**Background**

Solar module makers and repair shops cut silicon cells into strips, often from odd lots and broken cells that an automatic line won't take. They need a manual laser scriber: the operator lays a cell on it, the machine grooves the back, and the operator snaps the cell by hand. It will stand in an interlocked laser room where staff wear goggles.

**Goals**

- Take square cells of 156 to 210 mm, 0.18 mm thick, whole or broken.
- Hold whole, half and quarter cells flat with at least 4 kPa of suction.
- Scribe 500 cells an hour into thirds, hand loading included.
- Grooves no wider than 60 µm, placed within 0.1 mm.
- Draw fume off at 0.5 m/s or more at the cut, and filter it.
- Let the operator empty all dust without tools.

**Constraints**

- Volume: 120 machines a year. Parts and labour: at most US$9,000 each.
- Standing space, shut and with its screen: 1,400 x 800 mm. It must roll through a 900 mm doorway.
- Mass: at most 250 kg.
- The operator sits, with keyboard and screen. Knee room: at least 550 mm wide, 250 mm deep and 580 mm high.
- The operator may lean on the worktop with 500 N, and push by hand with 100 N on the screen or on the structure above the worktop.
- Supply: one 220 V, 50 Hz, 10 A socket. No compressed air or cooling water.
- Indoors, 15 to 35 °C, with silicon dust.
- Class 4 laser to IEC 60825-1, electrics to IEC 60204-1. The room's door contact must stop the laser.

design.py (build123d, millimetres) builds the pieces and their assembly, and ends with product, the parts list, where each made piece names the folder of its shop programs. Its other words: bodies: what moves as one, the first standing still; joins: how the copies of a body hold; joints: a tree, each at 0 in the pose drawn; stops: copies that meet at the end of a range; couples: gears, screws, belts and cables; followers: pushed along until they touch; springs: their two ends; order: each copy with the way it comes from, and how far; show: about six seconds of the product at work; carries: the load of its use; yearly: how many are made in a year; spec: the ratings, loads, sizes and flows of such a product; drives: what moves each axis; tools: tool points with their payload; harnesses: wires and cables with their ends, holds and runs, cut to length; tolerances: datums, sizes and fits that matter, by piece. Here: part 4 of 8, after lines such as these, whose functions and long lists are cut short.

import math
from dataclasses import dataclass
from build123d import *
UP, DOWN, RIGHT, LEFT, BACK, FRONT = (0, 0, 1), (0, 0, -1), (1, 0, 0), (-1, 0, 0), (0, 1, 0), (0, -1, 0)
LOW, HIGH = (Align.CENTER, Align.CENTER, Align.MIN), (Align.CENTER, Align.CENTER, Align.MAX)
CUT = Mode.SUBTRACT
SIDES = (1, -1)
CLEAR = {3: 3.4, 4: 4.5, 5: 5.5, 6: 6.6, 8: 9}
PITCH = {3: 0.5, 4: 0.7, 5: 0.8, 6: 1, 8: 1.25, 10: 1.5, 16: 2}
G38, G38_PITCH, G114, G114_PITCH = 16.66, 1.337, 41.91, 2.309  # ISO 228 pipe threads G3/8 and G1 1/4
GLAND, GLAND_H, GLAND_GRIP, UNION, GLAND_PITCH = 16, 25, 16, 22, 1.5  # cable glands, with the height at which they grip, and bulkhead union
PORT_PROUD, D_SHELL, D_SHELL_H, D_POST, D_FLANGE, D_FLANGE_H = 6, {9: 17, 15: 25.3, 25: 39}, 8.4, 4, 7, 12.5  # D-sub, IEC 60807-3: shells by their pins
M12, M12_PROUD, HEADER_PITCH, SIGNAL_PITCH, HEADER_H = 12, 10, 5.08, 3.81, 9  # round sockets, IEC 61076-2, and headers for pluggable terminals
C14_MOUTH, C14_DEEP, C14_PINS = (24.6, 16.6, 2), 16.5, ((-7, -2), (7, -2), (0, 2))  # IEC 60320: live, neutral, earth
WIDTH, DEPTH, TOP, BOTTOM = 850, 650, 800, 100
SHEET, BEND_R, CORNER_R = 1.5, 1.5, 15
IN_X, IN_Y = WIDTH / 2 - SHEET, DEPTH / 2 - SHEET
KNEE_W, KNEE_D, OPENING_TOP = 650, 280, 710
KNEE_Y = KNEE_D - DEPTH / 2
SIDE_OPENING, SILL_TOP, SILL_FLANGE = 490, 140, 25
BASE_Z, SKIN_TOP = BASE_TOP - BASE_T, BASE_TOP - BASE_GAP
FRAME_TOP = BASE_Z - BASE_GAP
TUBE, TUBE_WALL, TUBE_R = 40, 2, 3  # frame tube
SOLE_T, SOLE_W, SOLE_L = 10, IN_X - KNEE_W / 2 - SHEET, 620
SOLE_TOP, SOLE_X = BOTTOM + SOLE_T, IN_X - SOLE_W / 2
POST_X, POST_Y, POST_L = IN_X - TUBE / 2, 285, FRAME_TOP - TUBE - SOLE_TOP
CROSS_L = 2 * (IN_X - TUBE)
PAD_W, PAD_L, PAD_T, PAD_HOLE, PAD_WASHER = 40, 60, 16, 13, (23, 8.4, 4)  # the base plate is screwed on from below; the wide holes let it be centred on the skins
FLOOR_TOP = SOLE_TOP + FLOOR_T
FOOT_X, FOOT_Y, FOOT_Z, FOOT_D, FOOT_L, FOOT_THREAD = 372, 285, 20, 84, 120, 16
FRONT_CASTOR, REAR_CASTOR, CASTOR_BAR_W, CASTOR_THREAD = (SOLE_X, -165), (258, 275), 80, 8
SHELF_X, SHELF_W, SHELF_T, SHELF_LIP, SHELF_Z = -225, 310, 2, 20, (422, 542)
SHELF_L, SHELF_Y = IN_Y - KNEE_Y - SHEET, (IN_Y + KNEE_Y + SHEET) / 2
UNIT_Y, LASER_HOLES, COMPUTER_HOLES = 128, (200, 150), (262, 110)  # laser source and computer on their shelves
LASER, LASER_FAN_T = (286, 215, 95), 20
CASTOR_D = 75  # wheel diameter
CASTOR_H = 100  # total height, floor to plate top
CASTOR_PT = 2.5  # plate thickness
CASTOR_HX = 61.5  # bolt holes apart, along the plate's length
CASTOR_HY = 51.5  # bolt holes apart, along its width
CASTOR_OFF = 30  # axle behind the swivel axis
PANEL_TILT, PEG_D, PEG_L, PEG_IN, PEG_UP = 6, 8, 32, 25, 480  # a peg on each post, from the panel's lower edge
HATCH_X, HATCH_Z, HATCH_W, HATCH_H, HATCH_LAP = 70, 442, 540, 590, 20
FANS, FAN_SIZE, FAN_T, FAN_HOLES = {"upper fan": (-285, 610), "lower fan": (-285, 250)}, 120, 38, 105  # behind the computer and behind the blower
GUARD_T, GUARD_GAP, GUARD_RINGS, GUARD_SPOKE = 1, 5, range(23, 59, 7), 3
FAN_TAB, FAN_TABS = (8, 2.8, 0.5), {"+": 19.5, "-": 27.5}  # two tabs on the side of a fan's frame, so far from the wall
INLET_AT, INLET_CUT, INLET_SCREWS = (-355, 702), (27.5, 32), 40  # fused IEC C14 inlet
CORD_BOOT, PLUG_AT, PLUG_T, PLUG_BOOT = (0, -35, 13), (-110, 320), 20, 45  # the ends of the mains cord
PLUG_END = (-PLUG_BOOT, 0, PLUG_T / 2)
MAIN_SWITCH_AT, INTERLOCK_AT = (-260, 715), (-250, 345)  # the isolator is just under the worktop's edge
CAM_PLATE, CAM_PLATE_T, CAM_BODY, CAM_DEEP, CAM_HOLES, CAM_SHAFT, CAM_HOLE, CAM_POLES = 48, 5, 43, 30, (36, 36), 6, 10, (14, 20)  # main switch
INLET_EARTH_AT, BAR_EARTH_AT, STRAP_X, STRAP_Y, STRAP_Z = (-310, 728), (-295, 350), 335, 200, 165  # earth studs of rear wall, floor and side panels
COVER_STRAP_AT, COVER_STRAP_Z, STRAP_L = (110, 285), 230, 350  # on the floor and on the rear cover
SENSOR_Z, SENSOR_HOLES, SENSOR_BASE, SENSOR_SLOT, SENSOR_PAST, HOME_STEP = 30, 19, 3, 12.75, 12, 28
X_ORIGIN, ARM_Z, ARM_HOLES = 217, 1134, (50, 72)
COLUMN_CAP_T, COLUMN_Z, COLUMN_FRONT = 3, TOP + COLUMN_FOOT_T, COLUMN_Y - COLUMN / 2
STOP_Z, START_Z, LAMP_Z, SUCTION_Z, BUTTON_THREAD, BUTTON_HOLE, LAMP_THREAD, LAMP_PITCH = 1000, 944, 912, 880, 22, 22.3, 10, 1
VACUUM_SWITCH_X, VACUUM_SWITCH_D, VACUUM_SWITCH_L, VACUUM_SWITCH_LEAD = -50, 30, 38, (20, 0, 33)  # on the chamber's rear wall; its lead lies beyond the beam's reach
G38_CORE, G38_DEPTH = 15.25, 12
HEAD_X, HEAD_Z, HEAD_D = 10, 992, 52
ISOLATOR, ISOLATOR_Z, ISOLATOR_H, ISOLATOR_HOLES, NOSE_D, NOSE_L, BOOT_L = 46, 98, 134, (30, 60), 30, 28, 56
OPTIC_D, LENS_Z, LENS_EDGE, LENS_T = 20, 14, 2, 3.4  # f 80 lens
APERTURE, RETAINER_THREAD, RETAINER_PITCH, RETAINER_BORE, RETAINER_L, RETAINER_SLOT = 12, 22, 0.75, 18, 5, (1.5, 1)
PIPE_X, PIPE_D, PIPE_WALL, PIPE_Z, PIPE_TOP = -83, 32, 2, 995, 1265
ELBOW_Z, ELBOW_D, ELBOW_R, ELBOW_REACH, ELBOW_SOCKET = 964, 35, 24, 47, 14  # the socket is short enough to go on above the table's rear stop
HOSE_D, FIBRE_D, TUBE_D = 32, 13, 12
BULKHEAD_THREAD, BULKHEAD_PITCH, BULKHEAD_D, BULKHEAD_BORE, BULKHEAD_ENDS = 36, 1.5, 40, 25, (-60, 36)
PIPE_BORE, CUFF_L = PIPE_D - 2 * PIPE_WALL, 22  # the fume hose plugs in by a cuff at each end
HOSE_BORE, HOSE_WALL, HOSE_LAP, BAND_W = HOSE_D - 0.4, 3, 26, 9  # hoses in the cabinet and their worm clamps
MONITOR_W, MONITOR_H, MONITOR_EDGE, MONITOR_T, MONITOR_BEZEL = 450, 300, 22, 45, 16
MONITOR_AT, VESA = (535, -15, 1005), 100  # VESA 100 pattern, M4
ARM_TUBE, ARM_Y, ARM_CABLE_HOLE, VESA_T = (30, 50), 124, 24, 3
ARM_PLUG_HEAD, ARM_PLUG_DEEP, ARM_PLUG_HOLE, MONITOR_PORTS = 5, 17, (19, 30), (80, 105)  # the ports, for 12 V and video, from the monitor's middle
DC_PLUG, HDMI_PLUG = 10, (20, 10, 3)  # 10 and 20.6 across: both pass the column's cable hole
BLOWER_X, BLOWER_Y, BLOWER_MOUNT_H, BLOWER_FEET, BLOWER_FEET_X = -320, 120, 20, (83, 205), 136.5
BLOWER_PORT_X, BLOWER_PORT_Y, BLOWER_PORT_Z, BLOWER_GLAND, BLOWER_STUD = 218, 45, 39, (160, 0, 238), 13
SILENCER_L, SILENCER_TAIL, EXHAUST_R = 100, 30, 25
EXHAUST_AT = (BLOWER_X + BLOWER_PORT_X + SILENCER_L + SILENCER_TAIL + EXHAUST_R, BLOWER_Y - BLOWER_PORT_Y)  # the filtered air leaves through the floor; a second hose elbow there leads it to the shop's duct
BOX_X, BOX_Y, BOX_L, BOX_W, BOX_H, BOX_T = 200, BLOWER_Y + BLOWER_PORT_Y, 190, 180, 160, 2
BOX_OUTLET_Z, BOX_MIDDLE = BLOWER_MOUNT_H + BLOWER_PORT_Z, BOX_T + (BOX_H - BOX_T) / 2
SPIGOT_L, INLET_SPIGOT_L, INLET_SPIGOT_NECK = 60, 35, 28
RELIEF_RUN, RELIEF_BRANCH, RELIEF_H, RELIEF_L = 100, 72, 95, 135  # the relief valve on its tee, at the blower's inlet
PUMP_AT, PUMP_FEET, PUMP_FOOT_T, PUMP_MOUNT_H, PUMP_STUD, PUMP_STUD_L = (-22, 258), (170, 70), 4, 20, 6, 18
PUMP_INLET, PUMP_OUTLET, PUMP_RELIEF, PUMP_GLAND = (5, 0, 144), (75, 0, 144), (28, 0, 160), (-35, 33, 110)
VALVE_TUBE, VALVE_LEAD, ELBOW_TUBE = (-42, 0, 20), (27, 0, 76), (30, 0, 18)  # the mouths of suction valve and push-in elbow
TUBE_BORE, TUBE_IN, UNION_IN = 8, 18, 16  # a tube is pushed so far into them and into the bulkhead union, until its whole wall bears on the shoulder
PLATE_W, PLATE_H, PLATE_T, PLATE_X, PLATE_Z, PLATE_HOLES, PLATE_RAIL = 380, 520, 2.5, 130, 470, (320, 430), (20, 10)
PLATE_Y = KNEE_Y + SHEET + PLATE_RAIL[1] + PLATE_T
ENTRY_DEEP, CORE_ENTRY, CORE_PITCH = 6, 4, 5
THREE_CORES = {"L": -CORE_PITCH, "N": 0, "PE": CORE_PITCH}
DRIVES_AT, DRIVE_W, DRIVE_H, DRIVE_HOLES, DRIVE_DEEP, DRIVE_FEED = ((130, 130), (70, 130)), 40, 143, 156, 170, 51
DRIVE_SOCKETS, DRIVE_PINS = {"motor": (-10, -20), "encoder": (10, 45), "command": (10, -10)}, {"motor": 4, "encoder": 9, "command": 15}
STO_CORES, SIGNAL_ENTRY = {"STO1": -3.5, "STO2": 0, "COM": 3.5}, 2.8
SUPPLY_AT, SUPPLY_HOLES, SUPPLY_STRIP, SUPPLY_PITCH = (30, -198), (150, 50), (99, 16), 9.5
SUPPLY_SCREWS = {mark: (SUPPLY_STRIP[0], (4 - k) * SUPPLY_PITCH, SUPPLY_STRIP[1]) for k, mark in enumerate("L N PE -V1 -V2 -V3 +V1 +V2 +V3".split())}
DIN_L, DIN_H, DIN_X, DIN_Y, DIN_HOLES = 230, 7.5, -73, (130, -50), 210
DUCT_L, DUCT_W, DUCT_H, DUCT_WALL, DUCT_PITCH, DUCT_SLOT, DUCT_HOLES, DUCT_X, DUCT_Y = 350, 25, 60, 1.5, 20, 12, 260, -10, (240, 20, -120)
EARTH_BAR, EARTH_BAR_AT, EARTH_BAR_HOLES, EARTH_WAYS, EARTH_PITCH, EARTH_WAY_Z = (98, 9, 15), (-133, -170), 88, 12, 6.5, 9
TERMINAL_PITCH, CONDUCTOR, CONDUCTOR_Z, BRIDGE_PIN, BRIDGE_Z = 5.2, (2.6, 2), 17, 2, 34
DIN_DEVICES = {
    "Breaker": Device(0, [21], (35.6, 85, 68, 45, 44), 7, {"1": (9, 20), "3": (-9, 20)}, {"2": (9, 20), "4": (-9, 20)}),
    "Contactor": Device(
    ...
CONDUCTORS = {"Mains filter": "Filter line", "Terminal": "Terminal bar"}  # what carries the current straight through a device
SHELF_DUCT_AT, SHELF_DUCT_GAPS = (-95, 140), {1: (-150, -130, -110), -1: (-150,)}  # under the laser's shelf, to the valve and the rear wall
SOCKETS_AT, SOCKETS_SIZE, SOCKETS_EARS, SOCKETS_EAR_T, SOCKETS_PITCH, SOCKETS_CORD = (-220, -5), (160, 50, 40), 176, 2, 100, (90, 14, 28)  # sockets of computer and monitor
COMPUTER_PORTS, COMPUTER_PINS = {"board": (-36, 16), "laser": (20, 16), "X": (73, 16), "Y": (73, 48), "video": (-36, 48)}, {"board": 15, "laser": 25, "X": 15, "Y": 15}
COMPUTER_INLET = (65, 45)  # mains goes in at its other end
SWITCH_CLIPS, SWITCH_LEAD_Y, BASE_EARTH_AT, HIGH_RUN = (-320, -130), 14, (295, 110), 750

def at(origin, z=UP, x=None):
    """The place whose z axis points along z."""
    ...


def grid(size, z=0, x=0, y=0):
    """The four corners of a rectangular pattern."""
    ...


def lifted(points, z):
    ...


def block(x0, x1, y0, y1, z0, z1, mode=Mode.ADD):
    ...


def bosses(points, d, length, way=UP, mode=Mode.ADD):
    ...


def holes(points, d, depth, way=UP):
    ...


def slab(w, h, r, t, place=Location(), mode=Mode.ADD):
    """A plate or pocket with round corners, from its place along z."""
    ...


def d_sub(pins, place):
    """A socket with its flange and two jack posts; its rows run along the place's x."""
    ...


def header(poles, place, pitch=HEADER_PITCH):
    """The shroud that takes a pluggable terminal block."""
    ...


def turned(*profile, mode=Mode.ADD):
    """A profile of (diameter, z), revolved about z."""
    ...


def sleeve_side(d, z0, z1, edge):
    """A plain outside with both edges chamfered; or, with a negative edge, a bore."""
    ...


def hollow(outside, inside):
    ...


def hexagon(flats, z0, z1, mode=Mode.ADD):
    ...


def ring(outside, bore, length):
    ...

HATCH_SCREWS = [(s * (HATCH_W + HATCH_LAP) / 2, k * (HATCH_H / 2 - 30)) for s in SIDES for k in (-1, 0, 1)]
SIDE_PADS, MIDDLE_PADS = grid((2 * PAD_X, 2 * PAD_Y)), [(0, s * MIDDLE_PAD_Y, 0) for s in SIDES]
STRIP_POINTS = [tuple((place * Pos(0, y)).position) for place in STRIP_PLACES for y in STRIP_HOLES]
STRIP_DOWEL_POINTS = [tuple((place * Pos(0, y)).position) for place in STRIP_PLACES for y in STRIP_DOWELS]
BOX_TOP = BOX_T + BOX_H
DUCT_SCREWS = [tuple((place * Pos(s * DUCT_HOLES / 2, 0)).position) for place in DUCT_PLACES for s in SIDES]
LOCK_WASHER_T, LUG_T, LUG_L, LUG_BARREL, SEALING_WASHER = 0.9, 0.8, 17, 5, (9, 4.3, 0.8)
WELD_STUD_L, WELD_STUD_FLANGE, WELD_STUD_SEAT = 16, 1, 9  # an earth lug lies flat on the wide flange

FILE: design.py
def make_slot_sensor():
    """A light barrier; the flag runs through its slot along x."""
    with BuildPart() as sensor:
        slab(SENSOR_HOLES + 7, 12, 3, SENSOR_BASE)
        block(-6.5, 6.5, -10, 6, 0, SENSOR_SLOT + 6.5)
        chamfer(sensor.edges().filter_by(Axis.Y).group_by(Axis.Z)[-1], 3)
        block(-7, 7, -10, 0, SENSOR_SLOT - 2.5, SENSOR_SLOT + 2.5, CUT)
        holes([(s * SENSOR_HOLES / 2, 0, 0) for s in SIDES], CLEAR[3], SENSOR_BASE)
    return sensor.part


# ---------------------------------------------------------------- Bought: laser, optics, computer

ISOLATOR_TAPS = [(x, ISOLATOR / 2, z) for x, z, _ in grid(ISOLATOR_HOLES, y=ARM_Z - HEAD_Z - ISOLATOR_Z)]


def make_laser_output_head():
    """Collimator and isolator, fast to the end of the fibre."""
    with BuildPart() as head:
        slab(ISOLATOR, ISOLATOR, 2, ISOLATOR_H)
        turned((0, 0), (70, 0), (70, ISOLATOR_H - 14), (36, ISOLATOR_H), (0, ISOLATOR_H), mode=Mode.INTERSECT)
        turned((0, ISOLATOR_H), (24, ISOLATOR_H), (20, ISOLATOR_H + 22), (FIBRE_D + 1, ISOLATOR_H + BOOT_L), (0, ISOLATOR_H + BOOT_L))
        bosses([(0, 0, 0)], NOSE_D - 0.04, NOSE_L, DOWN)
        holes([(0, 0, -NOSE_L)], 14, 5)
        holes(ISOLATOR_TAPS, 4, 9, FRONT)
    return head.part


LENS_R = ((OPTIC_D / 2) ** 2 + (LENS_T - LENS_EDGE) ** 2) / (2 * (LENS_T - LENS_EDGE))
RETAINER_Z = LENS_Z + LENS_T - LENS_R + math.sqrt(LENS_R**2 - (RETAINER_BORE / 2) ** 2)  # its bore's edge bears on the lens


def make_focusing_lens():
    with BuildPart() as lens:
        Cylinder(OPTIC_D / 2, LENS_T + 1, align=LOW)
        with Locations((0, 0, LENS_T - LENS_R)):
            Sphere(LENS_R, mode=Mode.INTERSECT)
    return lens.part


LASER_PORT_Z, FIBRE_BOOT_L = 60, 30
LASER_PORTS = {name: at((LASER[0] / 2, along, LASER_PORT_Z), RIGHT) for name, along in (("fibre", 80), ("control", 20), ("interlock", -58), ("supply", -80))}
COMPUTER, COMPUTER_EAR, COMPUTER_EAR_T = (240, 190, 75), 15, 2
COMPUTER_SOCKETS, COMPUTER_MAINS = {name: at((COMPUTER[0] / 2, *port), RIGHT) for name, port in COMPUTER_PORTS.items()}, at((-COMPUTER[0] / 2, *COMPUTER_INLET), LEFT, UP)


def make_laser_source():
    x, y, high = LASER[0] / 2, LASER[1] / 2, LASER[2]
    with BuildPart() as source:
        block(-x, x, -y, y, 0, high)
        for fan in (-70, 0, 70):
            slab(64, 64, 4, LASER_FAN_T, at((-x, fan, high / 2), LEFT))  # the fans blow out at this end
            holes([(-x - LASER_FAN_T, fan, high / 2)], 58, 4, RIGHT)
            bosses([(-x - LASER_FAN_T, fan, high / 2)], 26, 4, RIGHT)
            slab(64, 36, 4, 4, at((x, fan, 25), LEFT), CUT)  # and draw in here
        bosses([LASER_PORTS["fibre"].position], 20, FIBRE_BOOT_L, RIGHT)
        header(4, LASER_PORTS["interlock"], SIGNAL_PITCH)
        header(2, LASER_PORTS["supply"])
        d_sub(COMPUTER_PINS["laser"], LASER_PORTS["control"])
        holes(grid(LASER_HOLES), 4, 8)
    return source.part


def make_computer():
    x, y, high = COMPUTER[0] / 2, COMPUTER[1] / 2, COMPUTER[2]
    with BuildPart() as computer:
        block(-x, x, -y, y, 0, high)
        with Locations((0, 0, high)):
            with GridLocations(1, 12, 1, 15):
                Box(2 * x, 7, 24, mode=CUT)  # cooling fins
        for name, pins in COMPUTER_PINS.items():
            d_sub(pins, COMPUTER_SOCKETS[name])
        slab(*HDMI_PLUG, PORT_PROUD, COMPUTER_SOCKETS["video"])
        slab(*C14_MOUTH, -C14_DEEP, COMPUTER_MAINS, CUT)
        with Locations(COMPUTER_MAINS), Locations(*lifted(C14_PINS, -C14_DEEP)):
            Box(2, 4, C14_DEEP - 1.5, align=LOW)
        slab(2 * (x + COMPUTER_EAR), COMPUTER_HOLES[1] + 2 * COMPUTER_EAR, 4, COMPUTER_EAR_T)  # its ears are screwed down from above
        holes(grid(COMPUTER_HOLES), CLEAR[4], COMPUTER_EAR_T)
    return computer.part


SCREEN = (MONITOR_W - 2 * MONITOR_BEZEL, MONITOR_H - 2 * MONITOR_BEZEL)


def make_monitor():
    with BuildPart() as monitor:
        slab(MONITOR_W, MONITOR_H, 4, -MONITOR_EDGE)
        with BuildSketch(Plane.XY.offset(-MONITOR_EDGE)):
            RectangleRounded(300, 180, 30)
        extrude(amount=MONITOR_EDGE - MONITOR_T, taper=35)
        block(-SCREEN[0] / 2, SCREEN[0] / 2, -SCREEN[1] / 2, SCREEN[1] / 2, -5, 0, CUT)
        holes(grid((VESA, VESA), -MONITOR_T), 4, 9)
        bosses([(MONITOR_PORTS[0], 0, -MONITOR_T)], DC_PLUG, PORT_PROUD, DOWN)
        slab(*HDMI_PLUG, PORT_PROUD, at((MONITOR_PORTS[1], 0, -MONITOR_T), DOWN, BACK))
    return monitor.part


def make_arm_plug():
    """Closes the monitor's arm, and keeps both cables off the sawn edge; its four ribs grip the tube."""
    w, h = (size - 2 * TUBE_WALL for size in ARM_TUBE)
    with BuildPart() as plug:
        slab(*ARM_TUBE, TUBE_R, ARM_PLUG_HEAD)
        fillet(plug.faces().sort_by(Axis.Z)[-1].edges(), 2)
        slab(w - 2.4, h - 2.4, 1, -ARM_PLUG_DEEP)
        for z in (-4, -8, -12, -16):
            slab(w + 0.08, h + 0.08, TUBE_R - TUBE_WALL, 1, Pos(0, 0, z))
        slab(w - 5.6, h - 5.6, 0.5, -ARM_PLUG_DEEP, mode=CUT)
        slab(*ARM_PLUG_HOLE, 3, ARM_PLUG_HEAD, mode=CUT)
    return plug.part


def make_monitor_screen():
    with BuildPart() as screen:
        block(1 - SCREEN[0] / 2, SCREEN[0] / 2 - 1, 1 - SCREEN[1] / 2, SCREEN[1] / 2 - 1, -5, -2)
    return screen.part




def make_fume_elbow():
    drop = PIPE_Z - ELBOW_Z
    with BuildPart() as elbow:
        with BuildLine(Plane.XZ):
            FilletPolyline((0, 0), (0, -drop), (ELBOW_REACH, -drop), radius=ELBOW_R)
        with BuildSketch():
            Circle(ELBOW_D / 2)
            Circle(PIPE_BORE / 2, mode=CUT)
        sweep()
        add(ring(ELBOW_D, PIPE_D + 0.1, ELBOW_SOCKET))
    return elbow.part

def make_push_in_elbow():
    with BuildPart() as elbow:
        turned((0, -9), (G38, -9), (G38, 0), (19, 0), (19, 28), (0, 28))
        hexagon(21, 0, 6)
        bosses([(0, 0, 18)], 18, 30, RIGHT)
        holes([(0, 0, -9)], 10, 32)
        holes([(0, 0, 18)], TUBE_BORE, 30, RIGHT)
        holes([ELBOW_TUBE], TUBE_D, TUBE_IN, LEFT)
    return elbow.part


def make_tube_bulkhead():
    with BuildPart() as union:
        turned((0, -32), (20, -32), (20, -20), (UNION, -20), (UNION, 0), (20, 0), (20, 16), (0, 16))
        hexagon(27, 0, 7)
        holes([(0, 0, -32)], TUBE_BORE, 48)
        holes([(0, 0, -32), (0, 0, 0)], TUBE_D, UNION_IN)
    return union.part


def make_blower():
    """Side channel blower with its motor; its axis runs along x, both ports open to +x."""
    axis = 128
    ports = [(BLOWER_PORT_X, s * BLOWER_PORT_Y, BLOWER_PORT_Z) for s in SIDES]
    with BuildPart() as blower:
        bosses([(0, 0, axis)], 246, 75, RIGHT)
        fillet(blower.edges().filter_by(GeomType.CIRCLE), 22)
        holes([(0, 0, axis)], 148, 6, RIGHT)
        bosses([(0, 0, axis)], 60, 8, RIGHT)
        bosses(ports, 58, BLOWER_PORT_X - 30, LEFT)
        slab(BLOWER_FEET[0] + 25, BLOWER_FEET[1] + 25, 6, 5, Pos(BLOWER_FEET_X, 0))
        block(95, 178, -BLOWER_PORT_Y, BLOWER_PORT_Y, 0, 25)
        with BuildSketch(Plane(at((75, 0, axis), RIGHT))):  # the finned motor
            Circle(60)
            with PolarLocations(62, 24, 7.5):
                Rectangle(11, 3)
        extrude(amount=127)
        bosses([(202, 0, axis)], 136, 54, RIGHT)
        block(103, 184, -35, 35, axis + 50, axis + 103)  # terminal box
        bosses([BLOWER_GLAND], 20, 12, DOWN)
        holes(grid(BLOWER_FEET, x=BLOWER_FEET_X), 8.4, 5)
        holes(ports, G114, 18, LEFT)
        holes(ports, 34, 140, LEFT)
    return blower.part


def make_blower_mount():
    with BuildPart() as mount:
        turned((0, -BLOWER_STUD), (8, -BLOWER_STUD), (8, 0), (30, 0), (30, BLOWER_MOUNT_H), (8, BLOWER_MOUNT_H), (8, BLOWER_MOUNT_H - 8), (0, BLOWER_MOUNT_H - 8))
    return mount.part


def make_relief_valve():
    """On a tee with a hose tail; it lets room air in under its cap when the filter blinds or the fume pipe is covered."""
    with BuildPart() as valve:
        turned((0, -16), (G114, -16), (G114, RELIEF_RUN), (HOSE_D, RELIEF_RUN), (HOSE_D, RELIEF_L), (0, RELIEF_L))
        hexagon(46, 0, 10)
        bosses([(0, 0, RELIEF_BRANCH)], 38, RELIEF_H, BACK)
        bosses([(0, RELIEF_H, RELIEF_BRANCH)], 52, 40, FRONT)
        holes([(0, 0, -16)], 27, RELIEF_L + 16)
    return valve.part


PUMP_PORTS = (PUMP_INLET, RIGHT), (PUMP_OUTLET, LEFT), (PUMP_RELIEF, DOWN)


def make_vacuum_pump():
    """Oil-free rocking-piston pump; its motor lies along x, and the head on its crankcase has both ports."""
    axis, head = 52, (PUMP_INLET[0] + PUMP_OUTLET[0]) / 2
    with BuildPart() as pump:
        bosses([(-75, 0, axis)], 90, 150, RIGHT)
        fillet(pump.edges().filter_by(GeomType.CIRCLE), 8)
        slab(PUMP_FEET[0] + 18, PUMP_FEET[1] + 20, 6, PUMP_FOOT_T)
        block(-60, 60, -25, 25, 0, 25)
        bosses([(head, 0, axis)], 52, 76)  # cylinder
        slab(70, 70, 8, -32, Pos(head, 0, PUMP_RELIEF[2]))
        block(-55, -15, 20, 46, axis, 100)  # terminal box
        bosses([PUMP_GLAND], 18, 10, DOWN)
        holes(grid(PUMP_FEET), CLEAR[PUMP_STUD], PUMP_FOOT_T)
        for port, way in PUMP_PORTS:
            holes([port], G38, G38_DEPTH, way)
            holes([port], G38_CORE, 2 * G38_DEPTH, way)
    return pump.part


def make_pump_mount():
    with BuildPart() as mount:
        bosses([(0, 0, 0)], 20, PUMP_MOUNT_H)
        bosses([(0, 0, -PUMP_STUD_L)], PUMP_STUD, PUMP_MOUNT_H + 2 * PUMP_STUD_L)
    return mount.part


def make_pump_relief_valve():
    """Lets room air into the pump's inlet, and so sets the table's vacuum."""
    with BuildPart() as valve:
        turned((0, -9), (G38, -9), (G38, 0), (20, 0), (20, 36), (14, 36), (14, 44), (0, 44))
        hexagon(22, 0, 7)
        holes([(0, 0, -9)], 10, 16)
    return valve.part


def make_vacuum_switch():
    """It reads the table's own chamber, so it opens with no cell, a dead valve or pump, a kinked tube, a blind filter, or cup or tray left off."""
    reach, _, z = VACUUM_SWITCH_LEAD
    with BuildPart() as switch:
        turned((0, -10), (G38, -10), (G38, 8), (VACUUM_SWITCH_D, 8), (VACUUM_SWITCH_D, VACUUM_SWITCH_L), (0, VACUUM_SWITCH_L))
        hexagon(24, 0, 8)
        bosses([(0, 0, z)], 8, reach, RIGHT)
        holes([(0, 0, -10)], 6, 16)
    return switch.part


DOWN_HOSE = (FLOOR_TOP + BOX_TOP + INLET_SPIGOT_L - HOSE_LAP, COLUMN_Z + BULKHEAD_ENDS[0] + HOSE_LAP)  # its ends, along z
BLOWER_HOSE = (BLOWER_X + BLOWER_PORT_X + RELIEF_L - HOSE_LAP, BOX_X - (BOX_L + SPIGOT_L) / 2 + HOSE_LAP)  # along x


def hose(start, end):
    return ring(HOSE_D + 2 * HOSE_WALL, HOSE_BORE, end - start)


def make_hose_clamp():
    bore = HOSE_D + 2 * HOSE_WALL - 0.6
    with BuildPart() as clamp:
        add(ring(bore + 1.4, bore, BAND_W))
        block(bore / 2 + 0.4, bore / 2 + 10, -8, 8, -1, BAND_W + 1)
        with BuildSketch(Plane(at((bore / 2 + 5.5, 8, BAND_W / 2), BACK))):  # the worm's head
            RegularPolygon(3.5, 6, major_radius=False)
        extrude(amount=7)
    return clamp.part


def make_hose_cuff():
    with BuildPart() as cuff:
        hollow([(PIPE_BORE - 1, -CUFF_L), (PIPE_BORE + 0.4, 3 - CUFF_L), (PIPE_BORE + 0.4, 0), (HOSE_D, 0), (HOSE_D, CUFF_L)], [(23, -CUFF_L), (23, CUFF_L)])
    return cuff.part


def make_silencer():
    end = SILENCER_L + SILENCER_TAIL
    with BuildPart() as silencer:
        hollow([(G114, -16), (G114, 0), *sleeve_side(56, 0, SILENCER_L, 3), (HOSE_D, SILENCER_L), (HOSE_D, end)], [(PIPE_BORE, -16), (PIPE_BORE, end)])
    return silencer.part


def make_exhaust_elbow():
    leg = EXHAUST_R + HOSE_LAP
    with BuildPart() as elbow:
        with BuildLine(Plane.XZ):
            FilletPolyline((-leg, 0), (0, 0), (0, -leg), radius=EXHAUST_R)
        with BuildSketch(Plane.YZ.offset(-leg)):
            Circle(HOSE_D / 2 + HOSE_WALL)
            Circle(HOSE_BORE / 2, mode=CUT)
        sweep()
    return elbow.part


NECK_GRIP = 0.5  # the rubber neck of a filter is so much smaller than its pipe


def filter_cartridge(d, length, neck, lap):
    """Pleats between two end caps; the open one is pushed onto a pipe."""
    with BuildPart() as cartridge:
        turned(
            (neck, 0), (d, 0), (d, 8), (d - 3, 8), (d - 3, length - 8), (d, length - 8), (d, length), (0, length),
            (0, length - 6), (d / 2, length - 6), (d / 2, lap), (neck, lap),
        )
    return cartridge.part


def make_suction_valve():
    """Joins the table to the pump when live, and to the room when dead."""
    with BuildPart() as valve:
        bosses([(0, 0, 0)], G38, 10, DOWN)
        slab(36, 36, 4, 40)
        bosses([(0, 0, 40)], 32, 42)  # coil
        block(14, 40, -13, 13, 48, 76)  # its plug
        bosses([(0, 0, 20)], 20, 42, LEFT)
        holes([(0, 0, -10)], 10, 35)
        holes([(0, 0, 20)], TUBE_BORE, 42, LEFT)
        holes([VALVE_TUBE], TUBE_D, TUBE_IN, RIGHT)
    return valve.part


# ---------------------------------------------------------------- Bought: controls and electrics

STOP_TRAVEL, BUTTON_TRAVEL, CAM_TURN, KEY_TURN = 5, 2.5, 60, 90
STOP_DEEP, BUTTON_DEEP, LAMP_DEEP, KEY_DEEP, INTERLOCK_DEEP = 42, 32, 22, 42, 12  # from the panel's face to the terminals
FOUR_POLES, TWO_POLES, INTERLOCK_PINS = grid((7, 7)), [(s * 3.5, 0, 0) for s in SIDES], grid((5, 5))  # push-in terminals in the back of a switch, and the socket's pins


def make_stop_body():
    with BuildPart() as body:
        turned((0, -STOP_DEEP), (20, -STOP_DEEP), (20, -14), (BUTTON_THREAD, -14), (BUTTON_THREAD, 0), (29.5, 0), (29.5, 5), (14.1, 5), (14.1, -2), (17, -2), (17, -4 - STOP_TRAVEL), (0, -4 - STOP_TRAVEL))
        holes(lifted(FOUR_POLES, -STOP_DEEP), SIGNAL_ENTRY, ENTRY_DEEP)
    return body.part


def make_stop_head():
    with BuildPart() as head:
        turned((0, -4), (16.9, -4), (16.9, -2), (14, -2), (14, 10.5), (35, 10.5), (35, 20), (0, 20))
        fillet(head.edges().group_by(Axis.Z)[-1], 5)
    return head.part


def make_button_body():
    with BuildPart() as body:
        turned((0, -BUTTON_DEEP), (19, -BUTTON_DEEP), (19, -16), (BUTTON_THREAD, -16), (BUTTON_THREAD, 0), (25, 0), (25, 1), (23, 2), (17.6, 2), (17.6, -3), (19, -3), (19, -5 - BUTTON_TRAVEL), (0, -5 - BUTTON_TRAVEL))
        holes(lifted(TWO_POLES, -BUTTON_DEEP), SIGNAL_ENTRY, ENTRY_DEEP)
    return body.part


def make_button_cap():
    with BuildPart() as cap:
        turned((0, -5), (18.9, -5), (18.9, -3), (17.5, -3), (17.5, 2), (16.5, 2.5), (0, 2.5))
    return cap.part


def make_emission_lamp():
    with BuildPart() as lamp:
        turned((0, -LAMP_DEEP), (LAMP_THREAD, -LAMP_DEEP), (LAMP_THREAD, 0), (14, 0), (14, 1), (10, 2.5), (0, 2.5))
    return lamp.part


CAM_CONTACT, CAM_CONTACT_Z = (6, CAM_POLES[1] + 6, 1.5), ENTRY_DEEP - SHEET - CAM_DEEP
CAM_CONTACTS = [(s * CAM_POLES[0] / 2, 0, CAM_CONTACT_Z) for s in SIDES]


def make_main_switch():
    """Its body, behind the wall; the wires go in at the back."""
    with BuildPart() as switch:
        slab(CAM_BODY, CAM_BODY, 4, -CAM_DEEP, Pos(0, 0, -SHEET))
        holes([(0, 0, 0)], CAM_SHAFT + 0.2, 8, DOWN)
        holes(grid(CAM_HOLES, -SHEET), 4, 12, DOWN)
        holes(grid(CAM_POLES, CAM_CONTACT_Z), CORE_ENTRY, ENTRY_DEEP, DOWN)
        with Locations(*CAM_CONTACTS):
            Box(*CAM_CONTACT, align=LOW, mode=CUT)
    return switch.part


def make_main_switch_contact():
    with BuildPart() as contact:
        Box(*CAM_CONTACT, align=LOW)
    return contact.part


def make_main_switch_plate():
    with BuildPart() as plate:
        slab(CAM_PLATE, CAM_PLATE, 3, CAM_PLATE_T)
        fillet(plate.edges().group_by(Axis.Z)[-1], 1)
        holes([(0, 0, 0)], CAM_SHAFT + 0.1, CAM_PLATE_T)
        holes([(0, 0, 0)], CAM_HOLE, 2)
        holes(grid(CAM_HOLES), CLEAR[4], CAM_PLATE_T)
    return plate.part


def make_main_switch_knob():
    with BuildPart() as knob:
        bosses([(0, 0, CAM_PLATE_T)], 29, 4)
        slab(8, 34, 3, 20, Pos(0, 0, CAM_PLATE_T))
        fillet(knob.edges().group_by(Axis.Z)[-1], 1)
        bosses([(0, 0, CAM_PLATE_T)], CAM_SHAFT, 12, DOWN)
        bosses([(0, 0, 0.9)], CAM_HOLE - 1, 1)  # its collar keeps it in the plate
    return knob.part


def lock_barrel(play, mode):
    turned((0, -12 - play), (14 + play, -12 - play), (14 + play, play - 10), (12 + play, play - 10), (12 + play, 10), (0, 10), mode=mode)


def make_key_switch():
    with BuildPart() as switch:
        turned((0, -KEY_DEEP), (20, -KEY_DEEP), (20, -14), (BUTTON_THREAD, -14), (BUTTON_THREAD, 0), (29.5, 0), (28, 10), (0, 10))
        lock_barrel(0.1, CUT)
        holes(lifted(FOUR_POLES, -KEY_DEEP), SIGNAL_ENTRY, ENTRY_DEEP)
    return switch.part


def make_key_barrel():  # with its key
    with BuildPart() as barrel:
        lock_barrel(0, Mode.ADD)
        block(-1, 1, -4, 4, 10, 14)
        bosses([(-1, 0, 20)], 18, 2, RIGHT)
        holes([(-1, 0, 24)], 4, 2, RIGHT)
    return barrel.part


def make_interlock_socket():
    with BuildPart() as socket:
        turned((0, -INTERLOCK_DEEP), (16, -INTERLOCK_DEEP), (16, 0), (19, 0), (19, 2), (15.5, 2), (15.5, 9), (13, 9), (13, 1), (0, 1))
        bosses(lifted(INTERLOCK_PINS, 1), 1.5, 6)
    return socket.part


INLET_PINS, INLET_TABS = [(x, y + 5) for x, y in C14_PINS], 32
INLET_BOOT_WALL, INLET_BOOT_ROOM, INLET_BOOT_MOUTH, TIE_W, TIE_Z = 1.5, 26, 12, 3.6, -18  # the boot has room for the receptacles behind the tabs


def make_mains_inlet():
    with BuildPart() as inlet:
        slab(50, 36, 5, 3)
        slab(INLET_CUT[0] - 0.4, INLET_CUT[1] - 0.4, 2.3, 8 - INLET_TABS)
        slab(*C14_MOUTH, -C14_DEEP, Pos(0, 5, 3), CUT)
        slab(24, 8, 1, -1, Pos(0, -10, 3), CUT)  # fuse drawer
        for x, y in INLET_PINS:
            block(x - 1, x + 1, y - 2, y + 2, -14, 1.5)
            block(x - 0.4, x + 0.4, y - 3.15, y + 3.15, -INLET_TABS, -14)
        holes([(s * INLET_SCREWS / 2, 0, 0) for s in SIDES], CLEAR[3], 3)
    return inlet.part


def boot_slab(wall, t, z=0, mode=Mode.ADD):
    """The boot's outline, so far out from its bore."""
    slab(*(size - 1 + 2 * wall for size in INLET_CUT), 2 + wall, t, Pos(0, 0, z), mode)


def make_inlet_boot():
    """Covers the inlet's tabs, which are live with the main switch off."""
    end = INLET_TABS + INLET_BOOT_ROOM
    with BuildPart() as boot:
        boot_slab(INLET_BOOT_WALL, 2 * SHEET - end - INLET_BOOT_WALL, -2 * SHEET)
        boot_slab(0, -end, mode=CUT)
        holes([(0, 4, -end)], INLET_BOOT_MOUTH, INLET_BOOT_WALL, DOWN)
    return boot.part


def make_boot_tie():
    """Drawn tight round the boot, with its head on top."""
    seat = INLET_BOOT_WALL - 0.2
    with BuildPart() as tie:
        boot_slab(seat + 1.2, TIE_W)
        block(-3, 3, INLET_CUT[1] / 2, INLET_CUT[1] / 2 + 6, -1.4, TIE_W + 1.4)
        boot_slab(seat, 3 * TIE_W, -TIE_W, CUT)
    return tie.part


def make_cord_connector():  # IEC 60320 C13, angled
    with BuildPart() as connector:
        slab(24, 16, 2, -16, Pos(0, 5, 3))
        slab(28, 28, 4, PLUG_T, Pos(0, 2, 3))
        bosses([CORD_BOOT], 11, 25, BACK)
        for x, y in INLET_PINS:
            block(x - 0.98, x + 0.98, y - 2, y + 2, -14, 2, CUT)  # the contacts grip the pins
    return connector.part


def plug_pins(plugs, t, length, mode):
    with Locations(*plugs), Locations((0, 0, PLUG_T)), PolarLocations(8, 3):
        Box(6.4, t, length, align=LOW, mode=mode)


def make_mains_plug():  # GB 1002, 10 A
    with BuildPart() as plug:
        slab(36, 36, 10, PLUG_T)
        fillet(plug.edges().group_by(Axis.Z)[0], 3)
        bosses([PLUG_END], 11, 30, RIGHT)
        plug_pins([Location()], 1.5, 18, Mode.ADD)
    return plug.part


def make_monitor_adapter():
    with BuildPart() as adapter:
        slab(66, 44, 6, -34, Pos(0, 0, PLUG_T))
        fillet(adapter.edges().group_by(Axis.Z)[0], 3)
        bosses([PLUG_END], 8, 15, RIGHT)
        plug_pins([Location()], 1.5, 18, Mode.ADD)
    return adapter.part


SOCKET_PLACES = [at((s * SOCKETS_PITCH / 2, 0, SOCKETS_SIZE[2] + PLUG_T), DOWN, (-s, 0, 0)) for s in SIDES[::-1]]  # both leads leave outward


def make_socket_strip():  # GB 1002
    length, width, high = SOCKETS_SIZE
    with BuildPart() as strip:
        slab(length, width, 5, high)
        fillet(strip.edges().group_by(Axis.Z)[-1], 3)
        slab(SOCKETS_EARS + 14, 20, 5, SOCKETS_EAR_T)
        holes([(s * SOCKETS_EARS / 2, 0, 0) for s in SIDES], CLEAR[4], SOCKETS_EAR_T)
        bosses([SOCKETS_CORD], 11, SOCKETS_CORD[0] - length / 2, LEFT)  # its cord's moulded sleeve
        plug_pins(SOCKET_PLACES, 1.46, 20, CUT)  # the contacts grip the pins
    return strip.part


def make_fan_frame():
    with BuildPart() as frame:
        slab(FAN_SIZE, FAN_SIZE, 6, FAN_T)
        holes([(0, 0, 0)], FAN_SIZE - 4, FAN_T)
        Box(FAN_SIZE - 2, 5, 3.5, align=LOW)
        Box(5, FAN_SIZE - 2, 3.5, align=LOW)
        bosses([(0, 0, 0)], 44, 5)
        bosses([(0, 0, 0)], 8, 24)
        with Locations(*[((FAN_SIZE + FAN_TAB[0]) / 2, 0, z) for z in FAN_TABS.values()]):
            Box(*FAN_TAB)
        holes(grid((FAN_HOLES, FAN_HOLES)), CLEAR[4], FAN_T)
    return frame.part


def make_fan_rotor():
    with BuildPart() as rotor:
        bosses([(0, 0, 5)], 44, FAN_T - 7)
        with Locations((0, 0, 21)):
            with PolarLocations(36, 7):
                Box(38, 30, 1.5, rotation=(45, 0, 0))
        holes([(0, 0, 5)], 8, 19)
    return rotor.part


def make_fan_guard():
    """Covers the fan's inner face, as it keeps running when a side panel is lifted off."""
    with BuildPart() as guard:
        slab(FAN_SIZE, FAN_SIZE, 6, GUARD_T)
        with BuildSketch():
            for r in reversed(GUARD_RINGS):
                Circle(r)
                Circle(r - GUARD_GAP, mode=CUT)
            for angle in (45, -45):
                Rectangle(FAN_SIZE, GUARD_SPOKE, angle, mode=CUT)
        extrude(amount=GUARD_T, mode=CUT)
        holes(grid((FAN_HOLES, FAN_HOLES)), CLEAR[4], GUARD_T)
    return guard.part


DRIVE_ENTRIES, STO_ENTRIES = ({mark: (x, s * DRIVE_H / 2, DRIVE_FEED) for mark, x in row.items()} for row, s in ((THREE_CORES, -1), (STO_CORES, 1)))
DRIVE_PORTS = {name: at((*spot, DRIVE_DEEP - PORT_PROUD), UP, BACK) for name, spot in DRIVE_SOCKETS.items()}  # each socket stands in a recess


def make_servo_drive():
    with BuildPart() as drive:
        Box(DRIVE_W, DRIVE_HOLES + 12, 3, align=LOW)
        Box(DRIVE_W, DRIVE_H, DRIVE_DEEP, align=LOW)
        with Locations((0, 0, 5)):
            with GridLocations(5, 1, 7, 1):
                Box(3, DRIVE_H, 42, align=LOW, mode=CUT)  # air ways of the heat sink
        for name, port in DRIVE_PORTS.items():
            slab(42, 16, 1, PORT_PROUD, port, CUT)
            (header if name == "motor" else d_sub)(DRIVE_PINS[name], port)
        holes(DRIVE_ENTRIES.values(), CORE_ENTRY, ENTRY_DEEP, BACK)
        holes(STO_ENTRIES.values(), SIGNAL_ENTRY, ENTRY_DEEP, FRONT)
        holes([(0, s * DRIVE_HOLES / 2, 0) for s in SIDES], 5, 3)
    return drive.part


def make_laser_supply():
    with BuildPart() as supply:
        Box(215, 115, 30, align=LOW)
        block(SUPPLY_STRIP[0] - 8.5, 108, -50, 50, SUPPLY_STRIP[1], 30, CUT)  # the terminal strip; a fork goes under each screw's head
        bosses(SUPPLY_SCREWS.values(), 4, LUG_T)
        bosses(lifted(SUPPLY_SCREWS.values(), SUPPLY_STRIP[1] + LUG_T), 7, 2.5)
        holes([(-45, 0, 30)], 58, 2, DOWN)
        holes(grid(SUPPLY_HOLES), 4, 4.5)
    return supply.part


def make_din_rail():  # 35 mm top-hat rail, IEC 60715
    side = [(13.5, 0), (13.5, DIN_H - 1), (17.5, DIN_H - 1), (17.5, DIN_H), (12.5, DIN_H), (12.5, 1)]
    with BuildPart() as rail:
        with BuildSketch(Plane.YZ):
            Polygon(*side, *[(-y, z) for y, z in side[::-1]], align=None)
        extrude(amount=DIN_L / 2, both=True)
        holes([(s * DIN_HOLES / 2, 0, 0) for s in SIDES], CLEAR[4], 1)
    return rail.part


def wiring_duct(gaps):
    with BuildPart() as duct:
        Box(DUCT_L, DUCT_W, DUCT_H, align=LOW)
        block(-DUCT_L, DUCT_L, DUCT_WALL - DUCT_W / 2, DUCT_W / 2 - DUCT_WALL, DUCT_WALL, DUCT_H, CUT)
        with Locations((0, 0, 6)):
            with GridLocations(DUCT_PITCH, 1, DUCT_L // DUCT_PITCH, 1):
                Box(DUCT_SLOT, DUCT_W, DUCT_H, align=LOW, mode=CUT)
            for side, fingers in gaps.items():
                with Locations(*[(x, side * DUCT_W / 2) for x in fingers]):
                    Box(DUCT_PITCH, DUCT_W / 2, DUCT_H, align=LOW, mode=CUT)
        holes([(s * DUCT_HOLES / 2, 0, 0) for s in SIDES], CLEAR[4], DUCT_WALL)
    return duct.part


def make_duct_cover():
    with BuildPart() as cover:
        block(2 - DUCT_L / 2, DUCT_L / 2 - 2, -1 - DUCT_W / 2, DUCT_W / 2 + 1, -5, DUCT_WALL)
        block(-DUCT_L, DUCT_L, -DUCT_W / 2, DUCT_W / 2, -5, 0, CUT)
    return cover.part


def conductor_bars(device, places, mode=Mode.ADD):
    with Locations(*[(x, 0, CONDUCTOR_Z) for x in places]):
        Box(CONDUCTOR[0], device.size[1] - 2 * ENTRY_DEEP, CONDUCTOR[1], mode=mode)


def din_device(piece):
    """A modular device; the rail's face lies on z = 0, and its clip grips the rail's lips."""
    device = DIN_DEVICES[piece]
    w, h, deep, nose, shoulder = device.size
    with BuildPart() as housing:
        block(-w / 2, w / 2, -h / 2, h / 2, -4, shoulder)
        block(-w / 2, w / 2, -nose / 2, nose / 2, 0, deep)
        block(-w, w, -16, 16, -4, 0, CUT)
        block(-w, w, -17.5, 17.5, -1, 0, CUT)
        for floor in device.entries.values():
            holes([floor], device.entry, ENTRY_DEEP, BACK if floor[1] > 0 else FRONT)
        if piece in CONDUCTORS:
            conductor_bars(device, [x for x, _ in device.top.values()], CUT)
        if piece == "Terminal":  # the bridge lies sunk, out of a finger's reach
            holes([(0, 0, CONDUCTOR_Z)], BRIDGE_PIN - 0.04, deep)
            block(-w, w, -BRIDGE_PIN, BRIDGE_PIN, BRIDGE_Z - 1, deep, CUT)
    return housing.part


def conductor(piece):
    with BuildPart() as bar:
        conductor_bars(DIN_DEVICES[piece], [0])
    return bar.part


def make_terminal_bridge():
    foot, half = CONDUCTOR_Z + CONDUCTOR[1] / 2, TERMINAL_PITCH + 0.75 * BRIDGE_PIN
    with BuildPart() as bridge:
        bosses([(k * TERMINAL_PITCH, 0, foot) for k in (-1, 0, 1)], BRIDGE_PIN, BRIDGE_Z - foot)
        block(-half, half, -0.75 * BRIDGE_PIN, 0.75 * BRIDGE_PIN, BRIDGE_Z, BRIDGE_Z + BRIDGE_PIN)
    return bridge.part


EARTH_WAY_POINTS = [(((EARTH_WAYS - 1) / 2 - k) * EARTH_PITCH, EARTH_BAR[1] / 2 - ENTRY_DEEP, EARTH_WAY_Z) for k in range(EARTH_WAYS)]


def make_earth_bar():
    heads = [(x, 0, EARTH_BAR[2]) for x, _, _ in EARTH_WAY_POINTS]
    with BuildPart() as bar:
        Box(*EARTH_BAR, align=LOW)
        bosses(heads, 5.5, 3)  # its clamping screws
        block(-EARTH_BAR[0], EARTH_BAR[0], -0.5, 0.5, EARTH_BAR[2] + 2, EARTH_BAR[2] + 3, CUT)
        holes(EARTH_WAY_POINTS, CORE_ENTRY, ENTRY_DEEP, BACK)
        holes([(s * EARTH_BAR_HOLES / 2, 0, 0) for s in SIDES], CLEAR[4], EARTH_BAR[2])
    return bar.part


# ---------------------------------------------------------------- Layout: places, joins, joints and order of each module

PLACES, BODIES, JOINS, JOINTS, STOPS, COUPLES, DRIVES = {}, {"frame": []}, [], [], [], [], []
HERE = Location()


def place(piece, *places, body="frame"):
    """Adds copies of a piece, and gives their names."""
    known = PLACES.setdefault(piece, [])
    names = [f"{piece}-{len(known) + k + 1}" for k in range(len(places))]
    known.extend(places)
    BODIES.setdefault(body, []).extend(names)
    return names


def join(how, these, those):
    JOINS.extend([a, b, how] for a in these for b in those)


def join_each(how, these, those):
    JOINS.extend([a, b, how] for a, b in zip(these, those))


def point(frame, local=(0, 0, 0)):
    return [round(v, 3) + 0 for v in (frame * Pos(local)).position]


def heading(frame, local=UP):
    return [round(a - b, 3) + 0 for a, b in zip(point(frame, local), point(frame))]


def put(names, way=None, travel=40):
    return {"put": names, "from": list(way), "travel": travel} if way else {"put": names}


def fasten(piece, frame, points, way, travel=30, body="frame"):
    """The step that puts screws or nuts at the points; their heads look along way."""
    return put(place(piece, *[frame * at(p, way) for p in points], body=body), heading(frame, way), travel)


def stacked(frame, layers, body="frame"):
    """The steps that put pieces on one another, each given with its height."""
    return [fasten(piece, frame, [(0, 0, z)], UP, 80, body) for piece, z in layers]


def led(step, *moves):
    """The same step for what comes in round corners; the moves lead from its place outward."""
    return {"put": step["put"], "path": [list(move) for move in moves]}


def swung(names, pivot, axis, angle, *moves):
    """What leaves its place by tilting first; axis and moves are in its own directions."""
    tilted = pivot * Rot(*(Vector(axis) * angle))
    return {"put": names, "turn": {"at": point(pivot), "axis": heading(pivot, axis), "angle": angle}, "path": [heading(tilted, move) for move in moves]}


def unit(name, steps, way, travel):
    return [{"group": name, "steps": steps}, put(["@" + name], way, travel)]


def hinge(name, on, frame, way=UP, **words):
    JOINTS.append({"name": name, "type": "hinge", "on": on, "moves": name, "at": point(frame), "axis": heading(frame, way), **words})


def thread(name, on, frame, pitch, low, high, holds_by):
    """A joint that screws along z from low to high, and off its thread."""
    turns = [360 * end / pitch for end in (low, high)]
    JOINTS.append({"name": name, "type": "screw", "on": on, "moves": name, "at": point(frame), "axis": heading(frame), "pitch": pitch, "range": turns, "comes_out": True, "holds_by": holds_by})


def slide(name, on, frame, way, low, high, low_stop, high_stop, **words):
    JOINTS.append({"name": name, "type": "slide", "on": on, "moves": name, "at": point(frame), "axis": heading(frame, way), "range": [low, high], **words})
    STOPS.extend({"joint": name, "at": end, "between": pair} for end, pair in ((low, low_stop), (high, high_stop)))


BOTH_SIDES = (HERE, Rot(0, 0, 180))
EXHAUST = Pos(*EXHAUST_AT, FLOOR_TOP + BOX_OUTLET_Z)
PLATE = at((PLATE_X, PLATE_Y, PLATE_Z), BACK, LEFT)

def lay_out_cabinet():
    """Frame and skins are one MIG weldment, ground flush, milled on its pads, and powder coated with these masked."""
    rail_z, middle_y = FRAME_TOP - TUBE / 2, KNEE_Y + SHEET + TUBE / 2
    soles = place("Right sole plate", Pos(SOLE_X, 0, BOTTOM)) + place("Left sole plate", Pos(-SOLE_X, 0, BOTTOM))
    bar = place("Castor bar", Pos(0, REAR_CASTOR[1], BOTTOM))
    low = place("Cross rail", at((-CROSS_L / 2, middle_y, SOLE_TOP + TUBE / 2), RIGHT))
    floor, stub = place("Floor", Pos(0, 0, SOLE_TOP)), place("Exhaust stub", EXHAUST * Pos(0, 0, -EXHAUST_R - SPIGOT_L))
    posts = place("Post", *map(Pos, grid((2 * POST_X, 2 * POST_Y), SOLE_TOP)))
    pegs = place("Panel peg", *[at(p, (0, -math.copysign(1, p[1]), 0)) for p in grid((WIDTH - 2 * PEG_IN, 2 * POST_Y - TUBE), SILL_TOP + PEG_UP)])
    sides = place("Side rail", *[at((s * POST_X, -SOLE_L / 2, rail_z), BACK) for s in SIDES])
    crosses = place("Cross rail", *[at((-CROSS_L / 2, y, rail_z), RIGHT) for y in (-POST_Y, KNEE_Y, POST_Y)])
    pads = place("Mounting pad", *map(Pos, lifted(SIDE_PADS, BASE_Z - PAD_T)), *[at(p, UP, BACK) for p in lifted(MIDDLE_PADS, BASE_Z - PAD_T)])
    liner = place("Knee liner", Pos(0, KNEE_Y, BOTTOM))
    rails = place("Plate rail", *[PLATE * Pos(s * PLATE_HOLES[0] / 2, 0, -PLATE_T - PLATE_RAIL[1]) for s in SIDES])
    shelves = place("Shelf", *[Pos(SHELF_X, SHELF_Y, z) for z in SHELF_Z])
    front, rear = place("Front skin", Pos(0, -DEPTH / 2, BOTTOM)), place("Rear skin", Pos(0, DEPTH / 2, BOTTOM))
    bands = place("Side band", *[side * Pos(WIDTH / 2, 0, OPENING_TOP) for side in BOTH_SIDES])
    sills = place("Sill", *[side * Pos(WIDTH / 2, 0, SILL_TOP) for side in BOTH_SIDES])
    join("weld", bar + low + floor + liner, soles)
    join("weld", stub, floor)
    join("weld", crosses, sides)
    for k in (0, 1):
        join("weld", posts[2 * k : 2 * k + 2], [soles[k], sides[k]])
        join("weld", pads[2 * k : 2 * k + 2] + [bands[k]], [sides[k]])
    join_each("weld", pads[4:], crosses[::-2])
    join_each("weld", sills, soles)
    join_each("weld", pegs, posts)
    join("weld", rails + shelves + crosses[1:2], liner)
    join("weld", front, posts[1::2] + liner)
    join("weld", rear, posts[::2] + shelves)
    steps = [
        put(bar), put(soles, UP), put(low, UP), put(floor, UP), put(stub, UP), put(liner, UP), put(rails, BACK), put(shelves, BACK), put(posts, UP),
        put(pegs[::2], FRONT), put(pegs[1::2], BACK), put(sides, UP), put(crosses, UP, 60), put(pads, UP),
        put(front, FRONT, 120), put(rear, BACK, 120), put([bands[0], sills[0]], RIGHT), put([bands[1], sills[1]], LEFT),
    ]
    swivels = [(s * x, y, BOTTOM) for x, y in (FRONT_CASTOR, REAR_CASTOR) for s in SIDES]
    for k, swivel in enumerate(swivels, 1):
        frame, fork, wheel = at(swivel, UP, BACK), f"castor {k}", f"castor wheel {k}"
        hinge(fork, "frame", frame)
        hinge(wheel, fork, frame * Pos(-CASTOR_OFF, 0, CASTOR_D / 2 - CASTOR_H), BACK)
        steps.append(put(place("Castor plate", frame) + place("Castor fork", frame, body=fork) + place("Castor wheel", frame, body=wheel), DOWN))
    for side in SIDES:
        heads = [(x + side * CASTOR_HY / 2, y + s * CASTOR_HX / 2, z - CASTOR_PT) for x, y, z in swivels for s in SIDES]
        steps.append(led(fasten("Castor screw", HERE, heads, DOWN), (0, 0, -14), (side * 10, 0, 0), (0, 0, -CASTOR_H)))
    for k, (x, y, z) in enumerate(grid((2 * FOOT_X, 2 * FOOT_Y), FOOT_Z), 1):
        body = f"foot {k}"
        foot, nut = place("Levelling foot", Pos(x, y, z), body=body), place("Foot lock nut", at((x, y, BOTTOM), DOWN), body=body)
        locked = nut + [soles[x < 0]]
        thread(body, "frame", Pos(x, y, BOTTOM), PITCH[FOOT_THREAD], BOTTOM - FOOT_Z - FOOT_L, 0, locked)
        STOPS.append({"joint": body, "at": 0, "between": locked})
        steps += unit(body, [put(foot), put(nut, UP, 50)], DOWN, 50)
    return steps


def on_rear_wall(spot):
    return at((spot[0], DEPTH / 2, spot[1]), BACK, LEFT)


WALL_EARTHS = [at((x, IN_Y, z), FRONT, way) for (x, z), way in ((INLET_EARTH_AT, LEFT), (BAR_EARTH_AT, RIGHT))]  # their lugs point along y
FLOOR_EARTHS = [at((s * STRAP_X, STRAP_Y, FLOOR_TOP), UP, LEFT) for s in SIDES]
PANEL_EARTHS = [at((s * IN_X, STRAP_Y, STRAP_Z), (-s, 0, 0), (0, 0, -s)) for s in SIDES]
COVER_EARTHS = [at((*COVER_STRAP_AT, FLOOR_TOP), UP, FRONT), at((COVER_STRAP_AT[0], DEPTH / 2, COVER_STRAP_Z), FRONT, DOWN)]
BASE_EARTH = at((*BASE_EARTH_AT, BASE_Z), DOWN, FRONT)
SOCKET_STRIP, SHELF_DUCT = Pos(*SOCKETS_AT, SHELF_Z[1]), at((*SHELF_DUCT_AT, SHELF_Z[0] - SHELF_T), DOWN, BACK)
LASER_PLACE, COMPUTER_PLACE = (Pos(SHELF_X, UNIT_Y, z) for z in SHELF_Z)


def lay_out_earth_stud(frame, sheet, body="frame"):
    """The stud is welded on before the coat, and masked."""
    steps = stacked(frame, [("Weld stud", 0)], body)
    join("weld", steps[0]["put"], sheet)
    return steps


def lay_out_lug(frame, seat=WELD_STUD_FLANGE, fastener="Earth nut", body="frame"):
    """It goes on with its wire."""
    return stacked(frame, [("Earth lug", seat), ("Lock washer", seat + LUG_T), (fastener, seat + LUG_T + LOCK_WASHER_T)], body)


def lay_out_fan(name):
    """It blows out to the rear, and so draws air in through the side filters."""
    (x, z), bolts = FANS[name], grid((FAN_HOLES, FAN_HOLES))
    fan = at((x, IN_Y, z), FRONT)
    hinge(name, "frame", fan)
    return [
        led(put(place("Fan frame", fan) + place("Fan rotor", fan, body=name)), (0, -170, 0), (-250, 0, 0)), fasten("Fan screw", fan, lifted(bolts, -SHEET), DOWN, 60),
        led(put(place("Fan guard", fan * Pos(0, 0, FAN_T))), (0, -150, 0), (-250, 0, 0)), fasten("Fan nut", fan, lifted(bolts, FAN_T + GUARD_T), UP),
    ]


def lay_out_rear_wall():
    skin = ["Rear skin-1"]
    steps = [fasten("Clinch nut", on_rear_wall((HATCH_X, HATCH_Z)), lifted(HATCH_SCREWS, -SHEET), DOWN, 10)]
    join("press", steps[0]["put"], skin)  # self-clinching: the sheet flows into an undercut
    for on_wall, on_floor in zip(WALL_EARTHS, FLOOR_EARTHS):
        steps += lay_out_earth_stud(on_wall, skin) + lay_out_earth_stud(on_floor, ["Floor-1"])
    steps += lay_out_earth_stud(COVER_EARTHS[0], ["Floor-1"])
    main, socket, inlet = map(on_rear_wall, (MAIN_SWITCH_AT, INTERLOCK_AT, INLET_AT))
    knob = place("Main switch knob", main, body="main switch") + place("Main switch plate", main)
    hinge("main switch", "frame", main, DOWN, range=[0, CAM_TURN], holds_by=knob)
    switch = place("Main switch", main) + place("Main switch contact", *[main * Pos(p) for p in CAM_CONTACTS])
    ears, from_above = [(s * INLET_SCREWS / 2, 0) for s in SIDES], ((0, -170, 0), (0, 0, 150))
    boot, tie = place("Inlet boot", inlet), place("Boot tie", inlet * Pos(0, 0, TIE_Z))
    join("press", boot, ["Mains inlet-1"])
    join("clamp", tie, boot)
    return [
        *steps, put(place("Interlock socket", socket), BACK), led(fasten("Socket nut", socket, [(0, 0, -SHEET)], DOWN), (0, -100, 0), (-250, 0, 0)),
        led(put(switch), *from_above), put(knob, BACK), fasten("Main switch screw", main, grid(CAM_HOLES, CAM_PLATE_T), UP),
        put(place("Mains inlet", inlet), BACK), fasten("Inlet screw", inlet, lifted(ears, 3), UP), fasten("Inlet nut", inlet, lifted(ears, -SHEET), DOWN),
        led(put(boot), *from_above), {**put(tie), "in_place": "tied"}, *lay_out_lug(WALL_EARTHS[0]), *[step for name in FANS for step in lay_out_fan(name)],
    ]
